Subject: Crash bars for our middleweight adventure motorcycle

Hello,

We need a set of crash bars for one 210 kg model: a lower guard round the engine and upper bars along the fairing. When the motorcycle falls over, owners break panels, radiators and engine covers. On flat ground it should lie on the bars, with those parts clear. We expect to sell 600 sets a year.

The lower guard is also sold alone. An owner must be able to add the upper bars later with ordinary hand tools, without drilling or welding. After a hard fall we want to replace only the bent side.

With the motorcycle on its side, 1,000 N may press sideways on the widest point of the upper bars or of the lower guard. Neither may stay bent. The set may be at most 750 mm wide and weigh 12 kg, of which the upper bars may take 6 kg. They must clear the fairing and the steering at full lock. They live in rain, road salt, mud and engine vibration.

Use only the existing threads; longer bolts may be supplied. Positions are in mm, rearward (Y) and up (Z) from our drawing zero, and sideways from the centre plane:

- Frame: one M10 each side, on faces 360 apart, Y 411, Z 375.
- Under the headlight: two M8, on outward faces 78 apart, Y 3, Z 677.5.
- Engine, left rear: one M10, on an outward face 180 from centre, Y 911, Z 47.
- Engine, right rear: two M8 on a forward face at Y 929; one 99 from centre at Z 58, one 76 from centre at Z 44.

Our skid plate must hang on the guard by three M6 screws: two fore-and-aft, 92 each side of centre at Y 384, Z 88; one from the inboard side at the right, 136 from centre, Y 788, Z 51.

Regards,
Accessories purchasing

The designer's answer:

**What a fall asks of the bars**

The rated case is 1,000 N sideways, either on the upper bars or on the lower guard. The upper bars' widest point has to stand near Z 590 to keep the fairing off the ground, while the nearest part of the guard is its top corner, near Z 380 and about 90 mm further back. That height is the difficulty.

The first idea is one post per side, standing near that corner. With an arm of about 230 mm, 1,000 N gives 230 Nm. A 25 x 2.5 mm tube has a section modulus of 906 mm³, so the stress is about 254 MPa. S355 yields at 355 MPa, so the post would hold, but its one joint would carry the whole moment. A post also leaves most of the fairing's length open.

So each upper side becomes a closed ring. A main tube runs from the headlight along the fairing and down to the guard. A brace leaves it, swings outward and forward, and returns to the guard lower down. Two legs now share the blow.

**One tube size**

All tubes are 25 x 2.5 mm in S355. The two upper sides hold about 2.76 m of it. A 28 x 3 mm tube would add 0.46 kg/m, or 1.3 kg, and take the upper bars from 4.9 to 6.2 kg, over the limit. A 22 x 2 mm tube has only 577 mm³ of section modulus, and I want the reserve for harder blows.

**Adding the upper bars to a guard already sold**

Welded flanges on the guard would be simple, but every guard sold alone would carry them, and their holes would have to meet despite welding error. Clamps need nothing on the guard. While slack they slide and turn, which takes up that error.

Each side has two clamps, on guard runs whose axes differ by about 59°, so each blocks the other's turning. A clamp is two half shells of 3 mm S355, 56 mm long, with a 25.4 mm bore that leaves room for paint.

Screws on both edges would be the usual clamp. At the low clamps, outboard screws would stand about 10 mm further out than the shell and land first. So the outboard edge has two T-shaped tongues hooked in slots, and only the inboard edge has screws: two M6, 37 mm apart. At 5 Nm each pulls about 4.2 kN (5 / (0.2 x 0.006)). A 2 mm gap stays between the halves on that side, so they grip before they meet.

**Stopping a side from swinging into the fairing**

A sideways load on the brace's elbow has an arm of about 175 mm about the line through the two clamps. With the clamps alone, friction and the legs' stiffness would have to hold 175 Nm. The joint under the headlight has an arm of about 400 mm about the same line, so some 430 N there balances the load.

Each main tube ends on a 4 mm nose plate. The two plates squeeze a 4 mm web under a folded bracket, whose two ears take the M8 bolts. Two M8 screws, 54 mm apart, keep the bracket from pivoting. The plates' slots run fore-and-aft and the web's run upright, both 9 x 15 mm, so the joint takes 3 mm of error each way.

**A lower guard in two halves**

A one-piece guard has fewer joints, but one bent side would scrap it all. I split it under the engine. Each half has a guard tube from the frame bolt down the leg and back along a rail, a cross tube, and a side loop standing out beside the engine.

The cross tubes meet in a plug joint. A 19.8 mm spigot stands 35 mm deep in the 20 mm bore; the outer tube is slit underneath, and a through screw pinches it, so no play is left. The slit also drains the joint.

The rear mounts follow the engine. On the left, a stay ends in a 6 mm heel plate and a 36 mm long bush, recessed for an M10 socket head. On the right, a 6 mm foot plate with two upright slots sits on a socket that plugs on the rail, braced by a fin. At the frame, 6 mm tabs close the tube ends; their 12 mm holes leave 1 mm each way round the M10 bolts.

Two slotted tabs on the cross tubes and a tapped lug on the right rail take the skid plate.

**What 600 sets a year asks of the shapes**

- Tubes are CNC draw bent. The upper bars have one radius, 50 mm, and the guard another, 45 mm: 2 and 1.8 diameters. Straights between bends give the clamp die its hold. Notched ends stop 5 mm short of the axis they meet, so their tips are blunt.
- Flat plates are laser cut in two thicknesses, 4 and 6 mm. The bracket is cut and folded in 4 mm S235, with an inside radius of one thickness.
- Both clamp halves are pressed in one forming die; only their slots and the welded half's vent hole differ.
- Sixteen clamp ears a set make 9,600 a year, enough for a progressive die. They are 2.5 mm S235 because they fold tightly round the screw.
- Spigots and bushes are turned from S355 bar.

Frames are welded in fixtures, with 3 mm vents where a tube would otherwise be sealed. They are then blasted, phosphated and powder coated, with threads and plug joints masked.

Bought parts are zinc-plated screws, washers and nylon-insert nuts: M6 x 50 at the clamps, M6 x 35 at the plug joints and M8 x 30 at the nose. Longer bolts for the motorcycle's own threads go in the bag.

**Fitting it**

1. Grease the spigots, plug the guard's halves and the right rear mount together, fit the joint screws and bolt the guard on.
2. Lower each upper side on the guard, hook in its caps, swing them shut and start the screws.
3. Slide the bracket's web between the nose plates from the front. Fit the nose screws and headlight bolts.
4. Set the sides even and tighten: 5 Nm at the clamps, 10 Nm at the plug joints, 25 Nm at the nose. Recheck after 50 km.

**Check against the brief**

- Width, 750 mm: met, about 670 mm over the right side loop and left brace.
- Mass, 12 kg and 6 kg: met, 10.7 kg for the set and 4.9 kg for the upper bars.
- 1,000 N without lasting bend: to be tested. I estimate first yield at about 1.26 kN, at the foot of the right side loop near its weld. That is less margin than the 1.5 I would like, so the first set gets a push test there.
- Motorcycle lies on the bars: to be tested. The low clamp sits only about 0.5 mm inside the plane on which the tubes rest, so rough ground will mark it. Welding error can use that up, and the clamp would then land first on flat ground too. Before release the low clamps must move up their legs, where 10 mm gains about 2 mm.
- Upper bars added later with hand tools: met. The guard needs no preparation.
- One side replaced alone: met, with a condition. A side must rise about 19 mm to come off, and the bracket stands 4.5 mm above the nose plates, so the bracket comes off first. I accept that, because the missing 14.5 mm would lengthen the web's arm from 29 to 43.5 mm and raise its bending stress by half.
- Mounting points and skid plate: met on paper, with every hole drawn within about 0.5 mm of its given place; to be tried on a motorcycle. The frame bolts need socket heads, as the rear clamps are close to their axes.
- Fairing and steering clearance: to be tested on the motorcycle.
- Salt and vibration: to be tested. Coating, drains and lock nuts are the provision. The masked plug joints have no powder on them, so they must be greased at fitting, or salt may seize them.

design.py (build123d, millimetres) builds the pieces and their assembly, and ends with product, the parts list, where each made piece names the folder of its shop programs.

FILE: design.py
"""Motorcycle crash bars: black upper bars clamped on a grey engine guard. +x is the rider's left, +y the rear."""
from collections import namedtuple

from build123d import *


X, Y, Z = Vector(1, 0, 0), Vector(0, 1, 0), Vector(0, 0, 1)
LEFT, RIGHT = 1, -1
Tube = namedtuple("Tube", "path radius notches holes mitred")


def way(a, b):
    return (b - a).normalized()


def along(a, b, distance):
    """The axis of the run from a to b, so far from a."""
    return Axis(a + way(a, b) * distance, way(a, b))


def square_to(direction, axis):
    return (direction - axis * direction.dot(axis)).normalized()


def handed(side, *points):
    return [Vector(side * x, y, z) for x, y, z in points]


# Stock
mild, strong = "mild steel S235", "structural steel S355"
tube_d, wall = 25, 2.5  # drawn tube with a smooth bore
tube_r = tube_d / 2
plate_t, mount_t = 4, 6  # plates, and those that bolt to frame and engine
upper_radius, guard_radius = 50, 45
notch_back = 5  # a notched end stops short of the axis that it meets, so its tips are blunt
mitre_stock = 10
vent_d, vent_from_end, vent_way = 3, 50, Vector(0, 1, -2)  # welding vents and drains
m6_hole, m8_hole, m10_hole = 6.6, 9, 11  # ISO 273 medium

# Tube centre lines, corner by corner: (outward, rearward, up)
nose = Vector(1.5 * plate_t, 5, 627)
main_corners = [(108, -6, 662), (281, 183, 625), (281, 473, 668)]
brace_corners, brace_on_main = [(323, 278, 591), (295, 141, 492)], 174
guard_top = [(186, 430, 411), (283, 371, 383), (313, 325, 229)]
guard_bottom = {LEFT: [(243, 503, 61), (261, 686, 56), (167, 686, 56)], RIGHT: [(196, 475, 51), (150, 808, 51)]}
loop_corners = {LEFT: [(321, 542, 233), (292, 659, 165)], RIGHT: [(327, 549, 240), (286, 660, 172)]}
loop_on_leg, loop_on_rail = {LEFT: 84, RIGHT: 54}, {LEFT: 121, RIGHT: 126}
cross_y, cross_z, cross_half, cross_seam = 384, 56, 182, -20
cross_on_leg = {LEFT: 210, RIGHT: 206}
stay_from_knee, stay_length, stay_fall = 31, 206, 5
stay_drain = 12  # from its low end
socket_length = 110

# Clamp: two pressed half shells, hooked together outboard and screwed together inboard
clamp_length, clamp_t, clamp_gap, clamp_notch = 56, 3, 2, 32  # the legs are notched with a 32 mm hole saw
lip_flare, hook_flare = 20, 10  # the edges run straight and open, so that both saddles of a bar go on at once
coat_room = 0.2  # on the bore's radius, for the powder on tube and clamp
clamp_bore_r = tube_r + coat_room
clamp_r = clamp_bore_r + clamp_t
rear_clamp_at, low_clamp_at = 56, 101  # from the guard's top corner
main_aim, brace_aim = -3, 8  # the slanting legs aim off the clamps' middles, and so land between the ears
hook_pitch, hook_head, hook_neck, hook_play = 24, 16, 8, 0.3
hook_depth, hook_room = 6, 1.5  # a head's or claw's depth, and the room to swing the cap
ear_t, ear_x, ear_from, ear_to, ear_pitch, ear_reach = 2.5, 20, 5, 18, 37, 60  # a clamp ear's legs reach so many degrees round the shell
ear_r = m6_hole / 2 + ear_t

# Plates: outlines are (x, y, corner radius)
nose_screws = [(-27, 14), (27, 9)]
nose_lobes = [(-42, 5, 14), (-25, -4, 6), (-20, -18, 10), (14, -18, 10), (39, 2, 10), (39, 21, 10), (-2, 21, 4)]
nose_outline = nose_lobes + [(-7, 24.5, 4), (-42, 24.5, 9)]  # clears the weld under the bracket
bracket_rise, nose_slot = 29, 15  # crossed slots under the washers take 3 mm of welding error each way
web_outline = nose_lobes + [(-10, bracket_rise, 2), (-42, bracket_rise, 5)]
bracket_width, bracket_front, bracket_depth, bracket_height, fold_r = 86, -37, 24, 31, 4
ear_length, ear_height, ear_corner, ear_hole_back = 44, 19, 3, 35
top_tab_r, top_tab_hole, top_tab_hole_d = 19, (-19, -36), 12  # ISO 273 coarse for M10: takes 1 mm of welding error
skid_tab_x, skid_tab_width, skid_tab_height, skid_tab_corner, skid_slot, skid_slot_at = 92, 24, 35, 6, 18, 20
knee_outline = [(-26, -21, 4), (34, -21, 4), (14, 17, 6), (-4, 17, 6), (-26, 10, 4)]
lug_outline, lug_hole = [(-64, -15, 2), (-30, -18, 10), (-8, -12, 4), (-8, 16, 4), (-30, 27, 10), (-64, 25, 6)], (-24, 0)
fin_length = socket_length - 0.3  # to the near edge of the slanting foot plate
fin_outline = [(2, 0, 0), (fin_length, 0, 0), (fin_length, 20, 0), (12, 14, 5)]
foot_outline = [(-17, -11, 10), (-17, 14, 10), (-6, 38, 4), (3, 38, 4), (22, 17, 3), (33, 27, 6), (74, 5, 6), (66, -29, 6), (53, -31, 2), (53, -51, 5), (40, -51, 5)]
foot_slots, foot_slot = [(35, 7), (58, -7)], 20
heel_outline = [(-16, -16, 10), (16, -16, 10), (16, 21, 3), (-16, 21, 3)]

# Turned pieces
bush_d, bush_length, bush_rise, bush_out = 26, 36, 11, 18  # above and outboard of the stay's axis
bush_recess_d, bush_recess = 18, 10  # depth
edge_break = 0.5

# Plug joints: a slit tube end, pinched on a spigot by a screw through both
spigot_d, spigot_length, spigot_pilot, spigot_lead, spigot_screw_at = 19.8, 35, 12, 1, 15
collar, collar_bevel = 6, 2  # the bevel takes a weld all round, which is dressed flush
slit_width, slit_length = 3, 45  # underneath, where it also drains
seat_x, seat_length, seat_runout = tube_r - 0.8, 13, 6  # flats for the screw's head and washer

# Fasteners by thread size: class 8.8 or better; 5 Nm at the clamps, 10 Nm at the plug joints, 25 Nm at the nose
washers = {6: (6.4, 12, 1.6), 8: (8.4, 16, 1.6)}  # ISO 7089: bore, outside, thickness
nuts = {6: (10, 5.2, 8, 1), 8: (13, 6.8, 9.5, 1.25)}  # ISO 7040: flats, hexagon height, height, pitch
clamp_screw, nose_screw, joint_screw = 50, 30, 35


def guard_path(side):
    return handed(side, *guard_top, *guard_bottom[side])


def vent(end, corner):
    at = along(end, corner, vent_from_end)
    return Axis(at.position, square_to(vent_way, at.direction)), vent_d


def saddle_notch(corner, guard):
    """The hole saw's axis at a leg's foot, set so that the notch bears on the saddle's crown."""
    back = square_to(guard.position - corner, guard.direction) * (clamp_notch / 2 - tube_r - clamp_t)
    return Axis(guard.position + back, guard.direction), clamp_notch


def main_tube(side):
    tab, corner, *_ = guard_path(side)
    foot = along(corner, tab, rear_clamp_at + main_aim)
    path = [*handed(side, nose, *main_corners), foot.position]
    return Tube(path, upper_radius, {-1: saddle_notch(path[-2], foot)}, [], True)


def brace(side):
    top = along(*main_tube(side).path[2:4], brace_on_main)
    foot = along(*guard_path(side)[1:3], low_clamp_at + brace_aim)
    path = [top.position, *handed(side, *brace_corners), foot.position]
    return Tube(path, upper_radius, {0: (top, tube_d), -1: saddle_notch(path[-2], foot)}, [], False)


def guard_tube(side):
    path = guard_path(side)
    behind_lug = Axis(rail_side.from_local_coords(lug_hole), rail_side.z_dir), m6_hole
    return Tube(path, guard_radius, {}, [vent(path[4], path[3])] if side == LEFT else [vent(path[3], path[4]), behind_lug], True)


def side_loop(side):
    guard = guard_path(side)
    top, foot = along(*guard[2:4], loop_on_leg[side]), along(*guard[3:5], loop_on_rail[side])
    path = [top.position, *handed(side, *loop_corners[side]), foot.position]
    return Tube(path, guard_radius, {0: (top, tube_d), -1: (foot, tube_d)}, [vent(path[-1], path[-2])], False)


def cross_tube(side):
    end = along(*guard_path(side)[2:4], cross_on_leg[side])
    path = [cross_joint.origin - X * collar * (side == RIGHT), Vector(side * cross_half, cross_y, cross_z), end.position]
    return Tube(path, guard_radius, {-1: (end, tube_d)}, [vent(*path[:2])] if side == RIGHT else [], False)


def clamp_place(leg, aim):
    """z runs along the guard tube, y toward the leg and x inboard, to the screws."""
    foot, guard = leg.path[-1], leg.notches[-1][0].direction
    toward = square_to(leg.path[-2] - foot, guard)
    inboard = min(toward.cross(guard), guard.cross(toward), key=lambda v: v.X * foot.X)
    return Plane(foot - guard * aim, inboard, inboard.cross(toward)).location


# Places
rail, knee_run = guard_path(RIGHT)[3:], guard_path(LEFT)[4:]
rail_way = way(*rail)
rail_slant = rail_way.get_angle(Y)
cross_joint = Plane((cross_seam, cross_y, cross_z), -Y, X)  # z along the spigot, x toward its screw's head, y down
rail_joint = Plane(rail[1] + rail_way * collar, rail_way.cross(Z), rail_way)
rail_side = Plane(rail_joint.origin, rail_way, rail_joint.x_dir)  # x rearward, y up, z inboard
stay_plane = Plane(along(*knee_run[::-1], stay_from_knee).position, Y.rotate(Axis.X, -stay_fall), X)


def cut_path(tube):
    """The centre line of the tube as it is bent, before its ends are notched or mitred."""
    path = list(tube.path)
    for end, corner in ((0, 1), (-1, -2)):
        back = notch_back if end in tube.notches else -mitre_stock if end == 0 and tube.mitred else 0
        path[end] += way(path[end], path[corner]) * back
    return [point - tube.path[0] for point in path]


def bore(axis, d, length, both=True):
    with BuildSketch(Plane(axis.position, z_dir=axis.direction)) as circle:
        Circle(d / 2)
    return extrude(circle.sketch, length, both=both, mode=Mode.PRIVATE)


def bent(tube):
    """A bent tube, with its origin at the start of its centre line."""
    path, home = cut_path(tube), Pos(-tube.path[0])
    cuts = [home * bore(axis, d, 2 * tube_d) for axis, d in tube.notches.values()]
    cuts += [home * bore(axis, d, tube_d, both=False) for axis, d in tube.holes]
    with BuildPart() as part:
        with BuildLine():
            FilletPolyline(path, radius=tube.radius)
        with BuildSketch(Plane(path[0], z_dir=path[1] - path[0])):
            Circle(tube_r)
            Circle(tube_r - wall, mode=Mode.SUBTRACT)
        sweep()
        add(cuts, mode=Mode.SUBTRACT)
        if tube.mitred:
            with BuildSketch(Plane((0, 0, 0), z_dir=(-path[1].X, 0, 0))):
                Circle(1.5 * tube_d)
            extrude(amount=tube_d, mode=Mode.SUBTRACT)
    return part.part


def plate(outline, holes=(), hole_d=0, slot=0, slant=90, thickness=plate_t):
    """A flat plate on z = 0. With a slot length, its holes are slots."""
    with BuildPart() as part:
        with BuildSketch() as sketch:
            Polygon([corner[:2] for corner in outline], align=None)
            for x, y, radius in outline:
                if radius:
                    fillet(sketch.vertices().sort_by_distance((x, y))[0], radius)
            for hole in holes:
                with Locations(hole):
                    if slot:
                        SlotOverall(slot, hole_d, rotation=slant, mode=Mode.SUBTRACT)
                    else:
                        Circle(hole_d / 2, mode=Mode.SUBTRACT)
        extrude(amount=thickness)
    return part.part


def make_main_tube(side):
    return bent(main_tube(side))


def make_brace(side):
    return bent(brace(side))


def make_guard_tube(side):
    return bent(guard_tube(side))


def make_side_loop(side):
    return bent(side_loop(side))


def pinch(tube, joint):
    """Slits a tube's end, and gives it the hole and the two flats for the joint screw."""
    with BuildPart() as part:
        add(tube)
        with BuildSketch(Plane(joint.origin, joint.z_dir, joint.y_dir)):
            SlotOverall(2 * slit_length, slit_width)
        extrude(amount=tube_d, mode=Mode.SUBTRACT)
        with BuildSketch(Plane(joint.origin, joint.z_dir, joint.y_dir)):
            with Locations([(spigot_screw_at, side * (seat_x + seat_runout)) for side in (1, -1)]):
                SlotCenterToCenter(seat_length, 2 * seat_runout)
        extrude(amount=tube_d, both=True, mode=Mode.SUBTRACT)
        with Locations(Plane(joint.origin + joint.z_dir * spigot_screw_at, z_dir=joint.x_dir)):
            Cylinder(m6_hole / 2, 2 * tube_d, mode=Mode.SUBTRACT)
    return part.part


def make_cross_tube(side):
    tube = bent(cross_tube(side))
    return pinch(tube, Plane((0, 0, 0), cross_joint.x_dir, X)) if side == LEFT else tube


def straight(start, end):
    with BuildPart() as part:
        with BuildSketch(Plane.YZ.offset(start)):
            Circle(tube_r)
            Circle(tube_r - wall, mode=Mode.SUBTRACT)
        extrude(amount=end - start)
    return part.part


def make_socket():
    """Plugs on the right rail's spigot. Its end is mitred, so that the foot plate stands square to the motorcycle."""
    blank = pinch(straight(0, socket_length + tube_r), Plane((0, 0, 0), Z, X))
    with BuildPart() as part:
        add(blank)
        split(bisect_by=Plane((socket_length, 0, 0), z_dir=X.rotate(Axis.Y, rail_slant)), keep=Keep.BOTTOM)
    return part.part


def make_stay():
    """Notched on the left guard tube, and closed by the heel plate."""
    blank = straight(notch_back, stay_length)
    with BuildPart() as part:
        add(blank)
        Hole(tube_r)
        with Locations(Plane((stay_length - stay_drain, -tube_r, 0), z_dir=-Y)):
            Hole(vent_d / 2, tube_r)
    return part.part


def trough(r):
    """The section inside a half shell's face of radius r."""
    lip, hook = X.rotate(Axis.Z, lip_flare), X.rotate(Axis.Z, 180 - hook_flare)
    with BuildSketch() as section:
        Circle(r)
        Polygon(lip * r, hook * r, hook * r + Z.cross(hook) * tube_d, lip * r + lip.cross(Z) * tube_d, align=None)
    return section.sketch


def t_slot(z, throat, width):
    """A T-shaped cut in a shell's hooked edge, as (y, z) corners. Its shoulders lie on the split."""
    half = [(-hook_depth - 1, throat / 2), (0, throat / 2), (0, width / 2), (hook_depth + hook_room, width / 2)]
    return [(y, z - w) for y, w in half] + [(y, z + w) for y, w in reversed(half)]


saddle_cuts = [t_slot(side * hook_pitch / 2, hook_neck + 2 * hook_play, hook_head + 2 * hook_play) for side in (1, -1)]
cap_cuts = [t_slot(k * hook_pitch, hook_pitch - hook_head, hook_pitch - hook_neck) for k in (1, 0, -1)]


def shell(cuts):
    """A half shell for 25 mm tube, with a lip on the screws' side and hooks on the other."""
    outside, inside = trough(clamp_r), trough(clamp_bore_r)
    with BuildPart() as part:
        with BuildSketch():
            add(outside)
            add(inside, mode=Mode.SUBTRACT)
            for x, y in ((tube_r, clamp_gap / 2 + coat_room), (-tube_r, -hook_depth)):
                with Locations((x, y)):
                    Rectangle(tube_d, 2 * tube_d, align=(Align.CENTER, Align.MAX), mode=Mode.SUBTRACT)
        extrude(amount=clamp_length / 2, both=True)
        with BuildSketch(Plane.YZ):
            for cut in cuts:
                Polygon(cut, align=None)
        extrude(amount=-tube_d, mode=Mode.SUBTRACT)
    return part.part


def make_saddle():
    """The welded clamp half. Its two slots take the cap's tongues."""
    half = shell(saddle_cuts)
    with BuildPart() as part:
        add(half)
        with Locations(Plane.ZX):
            Hole(vent_d / 2)  # vents the leg in welding
    return part.part


def make_cap():
    """The loose clamp half. The heads of its two tongues hook in the saddle's slots, and pull in the plane of the sheet."""
    return shell(cap_cuts)


def ear_leg():
    """The side of a clamp ear, from the screw's axis to the shell that it is welded on."""
    toe = X.rotate(Axis.Z, ear_reach) * clamp_r
    with BuildSketch() as leg:
        Polygon((ear_x, ear_from), (ear_x, ear_to), (ear_x - ear_r, ear_to), toe, (toe.X, ear_from), align=None)
        Circle(clamp_r, mode=Mode.SUBTRACT)
    return leg.sketch


def make_clamp_ear():
    """A strip folded round the clamp screw into a barrel."""
    leg = ear_leg()
    with BuildPart() as part:
        for side in (1, -1):
            with BuildSketch(Plane.XY.offset(side * m6_hole / 2)):
                add(leg)
            extrude(amount=side * ear_t)
        revolve(part.faces().sort_by(Axis.X)[-2:].sort_by(Axis.Z)[-1], Axis((ear_x, 0, 0), Y), 180)
    return part.part


def make_bracket():
    """A folded U whose ears take the two M8 bolts under the headlight."""
    with BuildPart() as part:
        with BuildSketch(Plane.XZ):
            with Locations((0, bracket_height)):
                RectangleRounded(bracket_width, 2 * bracket_height, fold_r + plate_t)
                RectangleRounded(bracket_width - 2 * plate_t, 2 * (bracket_height - plate_t), fold_r, mode=Mode.SUBTRACT)
        extrude(amount=-ear_length)
        with BuildSketch(Plane.YZ) as ear:
            Rectangle(ear_length, bracket_height, align=Align.MIN)
            with Locations((bracket_depth, 0)):
                Rectangle(ear_length, bracket_height - ear_height, align=Align.MIN, mode=Mode.SUBTRACT)
            fillet(ear.vertices().filter_by(lambda corner: corner.Y > 1), ear_corner)
            with Locations((ear_hole_back, bracket_height - ear_height / 2)):
                Circle(m8_hole / 2, mode=Mode.SUBTRACT)
        extrude(amount=bracket_width, both=True, mode=Mode.INTERSECT)
    return part.part


def make_bracket_web():
    return plate(web_outline, nose_screws, m8_hole, nose_slot)


def make_nose_plate():
    return plate(nose_outline, nose_screws, m8_hole, nose_slot, slant=0)


def make_top_tab():
    """Closes the guard tube and takes an M10 frame bolt."""
    reach = Vector(top_tab_hole)
    with BuildPart() as part:
        with BuildSketch():
            SlotCenterPoint(reach / 2, reach, 2 * top_tab_r)
            with Locations(reach):
                Circle(top_tab_hole_d / 2, mode=Mode.SUBTRACT)
        extrude(amount=mount_t)
    return part.part


def make_skid_tab():
    """Takes an M6 screw of the skid plate."""
    half = skid_tab_width / 2
    outline = [(-half, 0, 0), (half, 0, 0), (half, skid_tab_height, skid_tab_corner), (-half, skid_tab_height, skid_tab_corner)]
    return plate(outline, [(0, skid_slot_at)], m6_hole, skid_slot)


def make_knee_plate():
    return plate(knee_outline)


def make_rail_lug():
    """A flat seat on the right rail, welded along both sides and tapped for the skid plate's rear M6 screw."""
    return plate(lug_outline, [lug_hole], 6)


def make_fin():
    return plate(fin_outline)


def make_foot_plate():
    """The right rear mount, slotted for two M8 engine bolts."""
    return plate(foot_outline, foot_slots, m8_hole, foot_slot, thickness=mount_t)


def make_heel_plate():
    return plate(heel_outline, thickness=mount_t)


def make_spigot():
    """Its collar is welded on one tube's end; the other tube slides over it and is pinched on it."""
    with BuildPart() as part:
        Cylinder(tube_r, collar, align=(Align.CENTER, Align.CENTER, Align.MAX))
        chamfer(part.edges().filter_by(GeomType.CIRCLE).sort_by(Axis.Z)[0], collar_bevel)
        with Locations((0, 0, spigot_length)):
            Cylinder(spigot_d / 2, spigot_length + collar + spigot_pilot, align=(Align.CENTER, Align.CENTER, Align.MAX))
        rims = part.edges().filter_by(GeomType.CIRCLE).sort_by(Axis.Z)
        chamfer([rims[0], rims[-1]], spigot_lead)
        with Locations(Plane((0, 0, spigot_screw_at), z_dir=X)):
            Hole(m6_hole / 2)
    return part.part


def make_bush():
    """The left rear mount: bears on the engine with its whole end, and sinks an ISO 4762 M10 head."""
    with BuildPart() as part:
        Cylinder(bush_d / 2, bush_length, align=(Align.CENTER, Align.CENTER, Align.MAX))
        chamfer(part.edges().filter_by(GeomType.CIRCLE), edge_break)
        CounterBoreHole(m10_hole / 2, bush_recess_d / 2, bush_recess)
    return part.part


def make_screw(d, length, head_d, head_height, key, crown):
    with BuildPart() as part:  # a button head's dome is a rounded edge
        Cylinder(head_d / 2, head_height, align=(Align.CENTER, Align.CENTER, Align.MIN))
        fillet(part.edges().sort_by(Axis.Z)[-1], crown)
        Cylinder(d / 2, length, align=(Align.CENTER, Align.CENTER, Align.MAX))
        with BuildSketch(Plane.XY.offset(head_height)):
            RegularPolygon(key / 2, 6, major_radius=False)
        extrude(amount=-0.6 * head_height, mode=Mode.SUBTRACT)
    return part.part


def make_washer(d):
    hole, outside, thickness = washers[d]
    with BuildPart() as part:
        Cylinder(outside / 2, thickness, align=(Align.CENTER, Align.CENTER, Align.MIN))
        Hole(hole / 2)
    return part.part


def make_nut(d):
    flats, hexagon, height, _ = nuts[d]
    with BuildPart() as part:
        with BuildSketch():
            RegularPolygon(flats / 2, 6, major_radius=False)
        extrude(amount=hexagon)
        Cylinder(0.47 * flats, height, align=(Align.CENTER, Align.CENTER, Align.MIN))
        Hole(d / 2)
    return part.part


if __name__ == "__main__":
    clamps = [place for side in (LEFT, RIGHT) for place in (clamp_place(main_tube(side), main_aim), clamp_place(brace(side), brace_aim))]
    middle = Pos(0, nose.Y, nose.Z) * Plane.YZ.location
    nose_bolts = [middle * Pos(*at) for at in nose_screws]
    joints = [cross_joint, rail_joint]
    joint_bolts = [joint.location * Pos(Z=spigot_screw_at) * Rot(Y=90) for joint in joints]
    washer_t, flip, centred = washers[6][2], Rot(X=180), Pos(Z=-plate_t / 2)
    halves = [clamp * turn * Pos(Y=-coat_room) for turn in (Rot(), flip) for clamp in clamps]  # four saddles, four caps
    ears = [half * Pos(Z=z) for half in halves for z in (-ear_pitch / 2, ear_pitch / 2)]
    ear_tops = [ear * Pos(ear_x, ear_to) * Rot(X=-90) for ear in ears]
    heel = stay_plane.location * Pos(stay_length)
    knee = Plane(knee_run[1], Y, -way(*knee_run)).location
    saddle, cap, clamp_ear, nose_plate = make_saddle(), make_cap(), make_clamp_ear(), make_nose_plate()
    top_tab, skid_tab, spigot = make_top_tab(), make_skid_tab(), make_spigot()
    long_m6, short_m6 = (make_screw(6, length, 10.5, 3.3, 4, 2.7) for length in (clamp_screw, joint_screw))
    screw_m8, washer_m6, washer_m8, nut_m6, nut_m8 = make_screw(8, nose_screw, 13, 8, 6, 0.8), make_washer(6), make_washer(8), make_nut(6), make_nut(8)

    assembly = Compound(children=[
        Pos(guard_path(LEFT)[0]) * make_guard_tube(LEFT),  # Left guard tube-1
        Pos(guard_path(RIGHT)[0]) * make_guard_tube(RIGHT),  # Right guard tube-1
        Pos(side_loop(LEFT).path[0]) * make_side_loop(LEFT),  # Left side loop-1
        Pos(side_loop(RIGHT).path[0]) * make_side_loop(RIGHT),  # Right side loop-1
        Pos(cross_tube(LEFT).path[0]) * make_cross_tube(LEFT),  # Left cross tube-1
        Pos(cross_tube(RIGHT).path[0]) * make_cross_tube(RIGHT),  # Right cross tube-1
        Pos(guard_path(LEFT)[0] - X * mount_t) * Plane.YZ.location * top_tab,  # Top tab-1
        Pos(guard_path(RIGHT)[0]) * Plane.YZ.location * top_tab,  # Top tab-2
        *[Pos(side * skid_tab_x, cross_y, cross_z + tube_r) * Rot(X=90) * centred * skid_tab for side in (LEFT, RIGHT)],  # Skid tab
        knee * Pos(Z=-plate_t) * make_knee_plate(),  # Knee plate-1
        stay_plane.location * make_stay(),  # Stay-1
        heel * Rot(Y=90) * make_heel_plate(),  # Heel plate-1
        heel * Pos(mount_t + bush_d / 2, bush_rise, bush_out) * make_bush(),  # Bush-1
        rail_side.location * Pos(Z=tube_r) * make_rail_lug(),  # Rail lug-1
        rail_side.location * make_socket(),  # Socket-1
        rail_side.location * Pos(Y=tube_r) * centred * make_fin(),  # Fin-1
        Pos(rail_joint.origin + rail_way * socket_length + Y * mount_t) * Rot(X=90) * make_foot_plate(),  # Foot plate-1
        *[joint.location * spigot for joint in joints],  # Spigot
        *[bolt * Pos(Z=seat_x) * short_m6 for bolt in joint_bolts],  # Joint screw
        *[bolt * flip * Pos(Z=seat_x) * washer_m6 for bolt in joint_bolts],  # Joint washer
        *[bolt * flip * Pos(Z=seat_x + washer_t) * nut_m6 for bolt in joint_bolts],  # Joint nut
        Pos(main_tube(LEFT).path[0]) * make_main_tube(LEFT),  # Left main tube-1
        Pos(main_tube(RIGHT).path[0]) * make_main_tube(RIGHT),  # Right main tube-1
        Pos(brace(LEFT).path[0]) * make_brace(LEFT),  # Left brace-1
        Pos(brace(RIGHT).path[0]) * make_brace(RIGHT),  # Right brace-1
        *[middle * Pos(Z=side * plate_t) * centred * nose_plate for side in (LEFT, RIGHT)],  # Nose plate
        middle * centred * make_bracket_web(),  # Bracket web-1
        Pos(0, nose.Y + bracket_front, nose.Z + bracket_rise) * make_bracket(),  # Bracket-1
        *[half * saddle for half in halves[:4]],  # Saddle
        *[half * cap for half in halves[4:]],  # Cap
        *[ear * clamp_ear for ear in ears],  # Clamp ear
        *[top * long_m6 for top in ear_tops[:8]],  # Clamp screw
        *[top * washer_m6 for top in ear_tops[8:]],  # Clamp washer
        *[top * Pos(Z=washer_t) * nut_m6 for top in ear_tops[8:]],  # Clamp nut
        *[bolt * Pos(Z=nose.X + washer_t) * screw_m8 for bolt in nose_bolts],  # Nose screw
        *[bolt * turn * Pos(Z=nose.X) * washer_m8 for turn in (Rot(), flip) for bolt in nose_bolts],  # Nose washer
        *[bolt * flip * Pos(Z=nose.X + washer_t) * nut_m8 for bolt in nose_bolts],  # Nose nut
    ])

    def made(finish, material, *names):
        return {name: {"folder": name.lower().replace(" ", "_"), "material": material, "finish": finish} for name in names}

    def put(copies, direction, travel=60):
        return {"put": copies.split(", "), "from": direction, "travel": travel}

    def weld(copy, *others):
        return [[copy, other, "weld"] for other in others]  # MAG seams, TIG at the clamps; beads are not drawn

    def drop_in(tube):
        """The one way in that suits the notches at both ends."""
        legs = way(*tube.path[:2]), way(tube.path[-1], tube.path[-2])
        a, b = (axis.direction.cross(leg) for (axis, _), leg in zip(tube.notches.values(), legs))
        return (a.cross(b) * a.cross(b).dot(legs[0] + legs[1])).normalized()

    def lock_nut(d):
        _, hexagon, _, pitch = nuts[d]
        return {"bought": f"nylon-insert nut ISO 7040 M{d}, class 8", "material": "steel", "finish": "zinc steel",
                "threads": [{"male": False, "d": d, "pitch": pitch, "from": [0, 0, 0], "to": [0, 0, hexagon]}]}

    def ears_of(k):
        return f"Clamp ear-{2 * k - 1}", f"Clamp ear-{2 * k}"

    def with_ears(copy, k):
        return {"group": f"{copy} with ears", "steps": [{"put": [copy]}, put(", ".join(ears_of(k)), Plane(ears[2 * k - 1]).x_dir, 20)]}

    def upper_side(side, name, plate_copy, rear, low):
        up = way(*guard_path(side)[2:0:-1])
        return [*[with_ears(f"Saddle-{k}", k) for k in (rear, low)], {"group": f"{name} bar", "steps": [
            {"put": [f"{name} main tube-1"]}, put(f"{name} brace-1", way(*brace(side).path[:2])), put(plate_copy, -side * X),
            *[put(f"@Saddle-{k} with ears", -Plane(clamps[k - 1]).y_dir) for k in (rear, low)]]},
            {"put": [f"@{name} bar"], "path": [up * 19, Plane(clamps[low - 1]).y_dir * 60 + up * 20]}]

    def close_clamp(k, plane):
        a, b = 2 * k - 1, 2 * k
        swing = {"at": plane.from_local_coords((-clamp_r, hook_depth)), "axis": plane.z_dir, "angle": -45}
        return [with_ears(f"Cap-{k}", k + 4), {**put(f"@Cap-{k} with ears", -plane.x_dir, 30), "turn": swing},
                put(f"Clamp screw-{a}, Clamp screw-{b}", plane.y_dir), put(f"Clamp washer-{a}, Clamp washer-{b}", -plane.y_dir, 20),
                put(f"Clamp nut-{a}, Clamp nut-{b}", -plane.y_dir, 20)]

    def pinch_joint(k):
        out = joints[k - 1].x_dir
        return [put(f"Joint screw-{k}", out), put(f"Joint washer-{k}", -out, 20), put(f"Joint nut-{k}", -out, 20)]

    black, grey = "#2b2c2f paint", "#939391 paint"
    product = {
        "name": "Motorcycle crash bars",
        "yearly": 600,
        "part_of": "motorcycle",
        "stands": False,
        # Longer bolts, bagged with the set, replace the motorcycle's: M10 + 5 mm at the top tabs, M10 + 25 at the bush, M8 + 5 at foot plate and bracket
        "mounted": ["Top tab-1", "Top tab-2", "Foot plate-1", "Bush-1", "Bracket-1"],
        "pieces": {
            **made(black, strong, "Left main tube", "Right main tube", "Left brace", "Right brace", "Nose plate", "Bracket web", "Saddle", "Cap"),
            **made(black, mild, "Bracket", "Clamp ear"),
            **made(grey, strong, "Left guard tube", "Right guard tube", "Left side loop", "Right side loop", "Left cross tube", "Right cross tube",
                   "Stay", "Socket", "Top tab", "Skid tab", "Knee plate", "Heel plate", "Rail lug", "Fin", "Foot plate", "Bush", "Spigot"),
            "Clamp screw": {"bought": f"ISO7380 M6x{clamp_screw}", "finish": "zinc steel"},
            "Clamp washer": {"bought": "ISO7089 M6", "finish": "zinc steel"},
            "Clamp nut": lock_nut(6),
            "Nose screw": {"bought": f"ISO4762 M8x{nose_screw}", "finish": "zinc steel"},
            "Nose washer": {"bought": "ISO7089 M8", "finish": "zinc steel"},
            "Nose nut": lock_nut(8),
            "Joint screw": {"bought": f"ISO7380 M6x{joint_screw}", "finish": "zinc steel"},
            "Joint washer": {"bought": "ISO7089 M6", "finish": "zinc steel"},
            "Joint nut": lock_nut(6),
        },
        "joins": [
            *weld("Left guard tube-1", "Left side loop-1", "Left cross tube-1", "Top tab-1", "Knee plate-1", "Stay-1"),
            *weld("Left cross tube-1", "Skid tab-1"),
            *weld("Heel plate-1", "Stay-1", "Bush-1"),
            *weld("Right guard tube-1", "Right side loop-1", "Right cross tube-1", "Top tab-2", "Rail lug-1", "Spigot-2"),
            *weld("Right cross tube-1", "Skid tab-2", "Spigot-1"),
            *weld("Socket-1", "Fin-1", "Foot plate-1"),
            *weld("Fin-1", "Foot plate-1"),
            *weld("Left main tube-1", "Left brace-1", "Nose plate-1", "Saddle-1"),
            *weld("Left brace-1", "Saddle-2"),
            *weld("Right main tube-1", "Right brace-1", "Nose plate-2", "Saddle-3"),
            *weld("Right brace-1", "Saddle-4"),
            *weld("Bracket-1", "Bracket web-1"),
            *[seam for k in range(1, 5) for seam in weld(f"Saddle-{k}", *ears_of(k)) + weld(f"Cap-{k}", *ears_of(k + 4))],
            *[[f"Saddle-{k}", f"{name} guard tube-1", "clamp"] for k, name in enumerate(("Left", "Left", "Right", "Right"), 1)],  # with its cap
        ],
        "order": [  # each weldment is powder-coated before it meets another
            {"put": ["Left guard tube-1"]}, put("Left side loop-1", drop_in(side_loop(LEFT))), put("Left cross tube-1", way(*cross_tube(LEFT).path[:0:-1])),
            put("Top tab-1", -X), put("Skid tab-1", Z), put("Stay-1", stay_plane.x_dir), put("Knee plate-1", -X),
            put("Heel plate-1", stay_plane.x_dir), put("Bush-1", stay_plane.x_dir),
            {"group": "right guard", "steps": [
                {"put": ["Right guard tube-1"]}, put("Right side loop-1", drop_in(side_loop(RIGHT))),
                put("Right cross tube-1", way(*cross_tube(RIGHT).path[:0:-1])), put("Skid tab-2", Z), put("Top tab-2", X),
                put("Spigot-1", X), put("Spigot-2", rail_way), put("Rail lug-1", rail_joint.x_dir)]},
            put("@right guard", -X), *pinch_joint(1),
            {"group": "rear mount", "steps": [{"put": ["Socket-1"]}, put("Foot plate-1", Y), put("Fin-1", Z)]},
            put("@rear mount", rail_way), *pinch_joint(2),
            *upper_side(LEFT, "Left", "Nose plate-1", 1, 2),
            *upper_side(RIGHT, "Right", "Nose plate-2", 3, 4),
            *[step for k, clamp in enumerate(clamps, 1) for step in close_clamp(k, Plane(clamp))],
            {"group": "bracket", "steps": [{"put": ["Bracket-1"]}, put("Bracket web-1", -Z)]},
            put("@bracket", -Y, 90),  # the bars are lowered into place, so the bracket slides in last, from the front
            put("Nose washer-1, Nose washer-2", X, 20), put("Nose screw-1, Nose screw-2", X, 35),
            put("Nose washer-3, Nose washer-4", -X, 20), put("Nose nut-1, Nose nut-2", -X, 20),
        ],
        "spec": {"grams": 10700, "loads": [  # the motorcycle lies on one side or the other; a harder blow bends the tubes for good
            {"on": f"{name} {piece}-1", "newtons": 1000, "way": -side * X, "at": tube(side).path[1]}
            for side, name in ((LEFT, "Left"), (RIGHT, "Right")) for piece, tube in (("brace", brace), ("side loop", side_loop))]},
    }
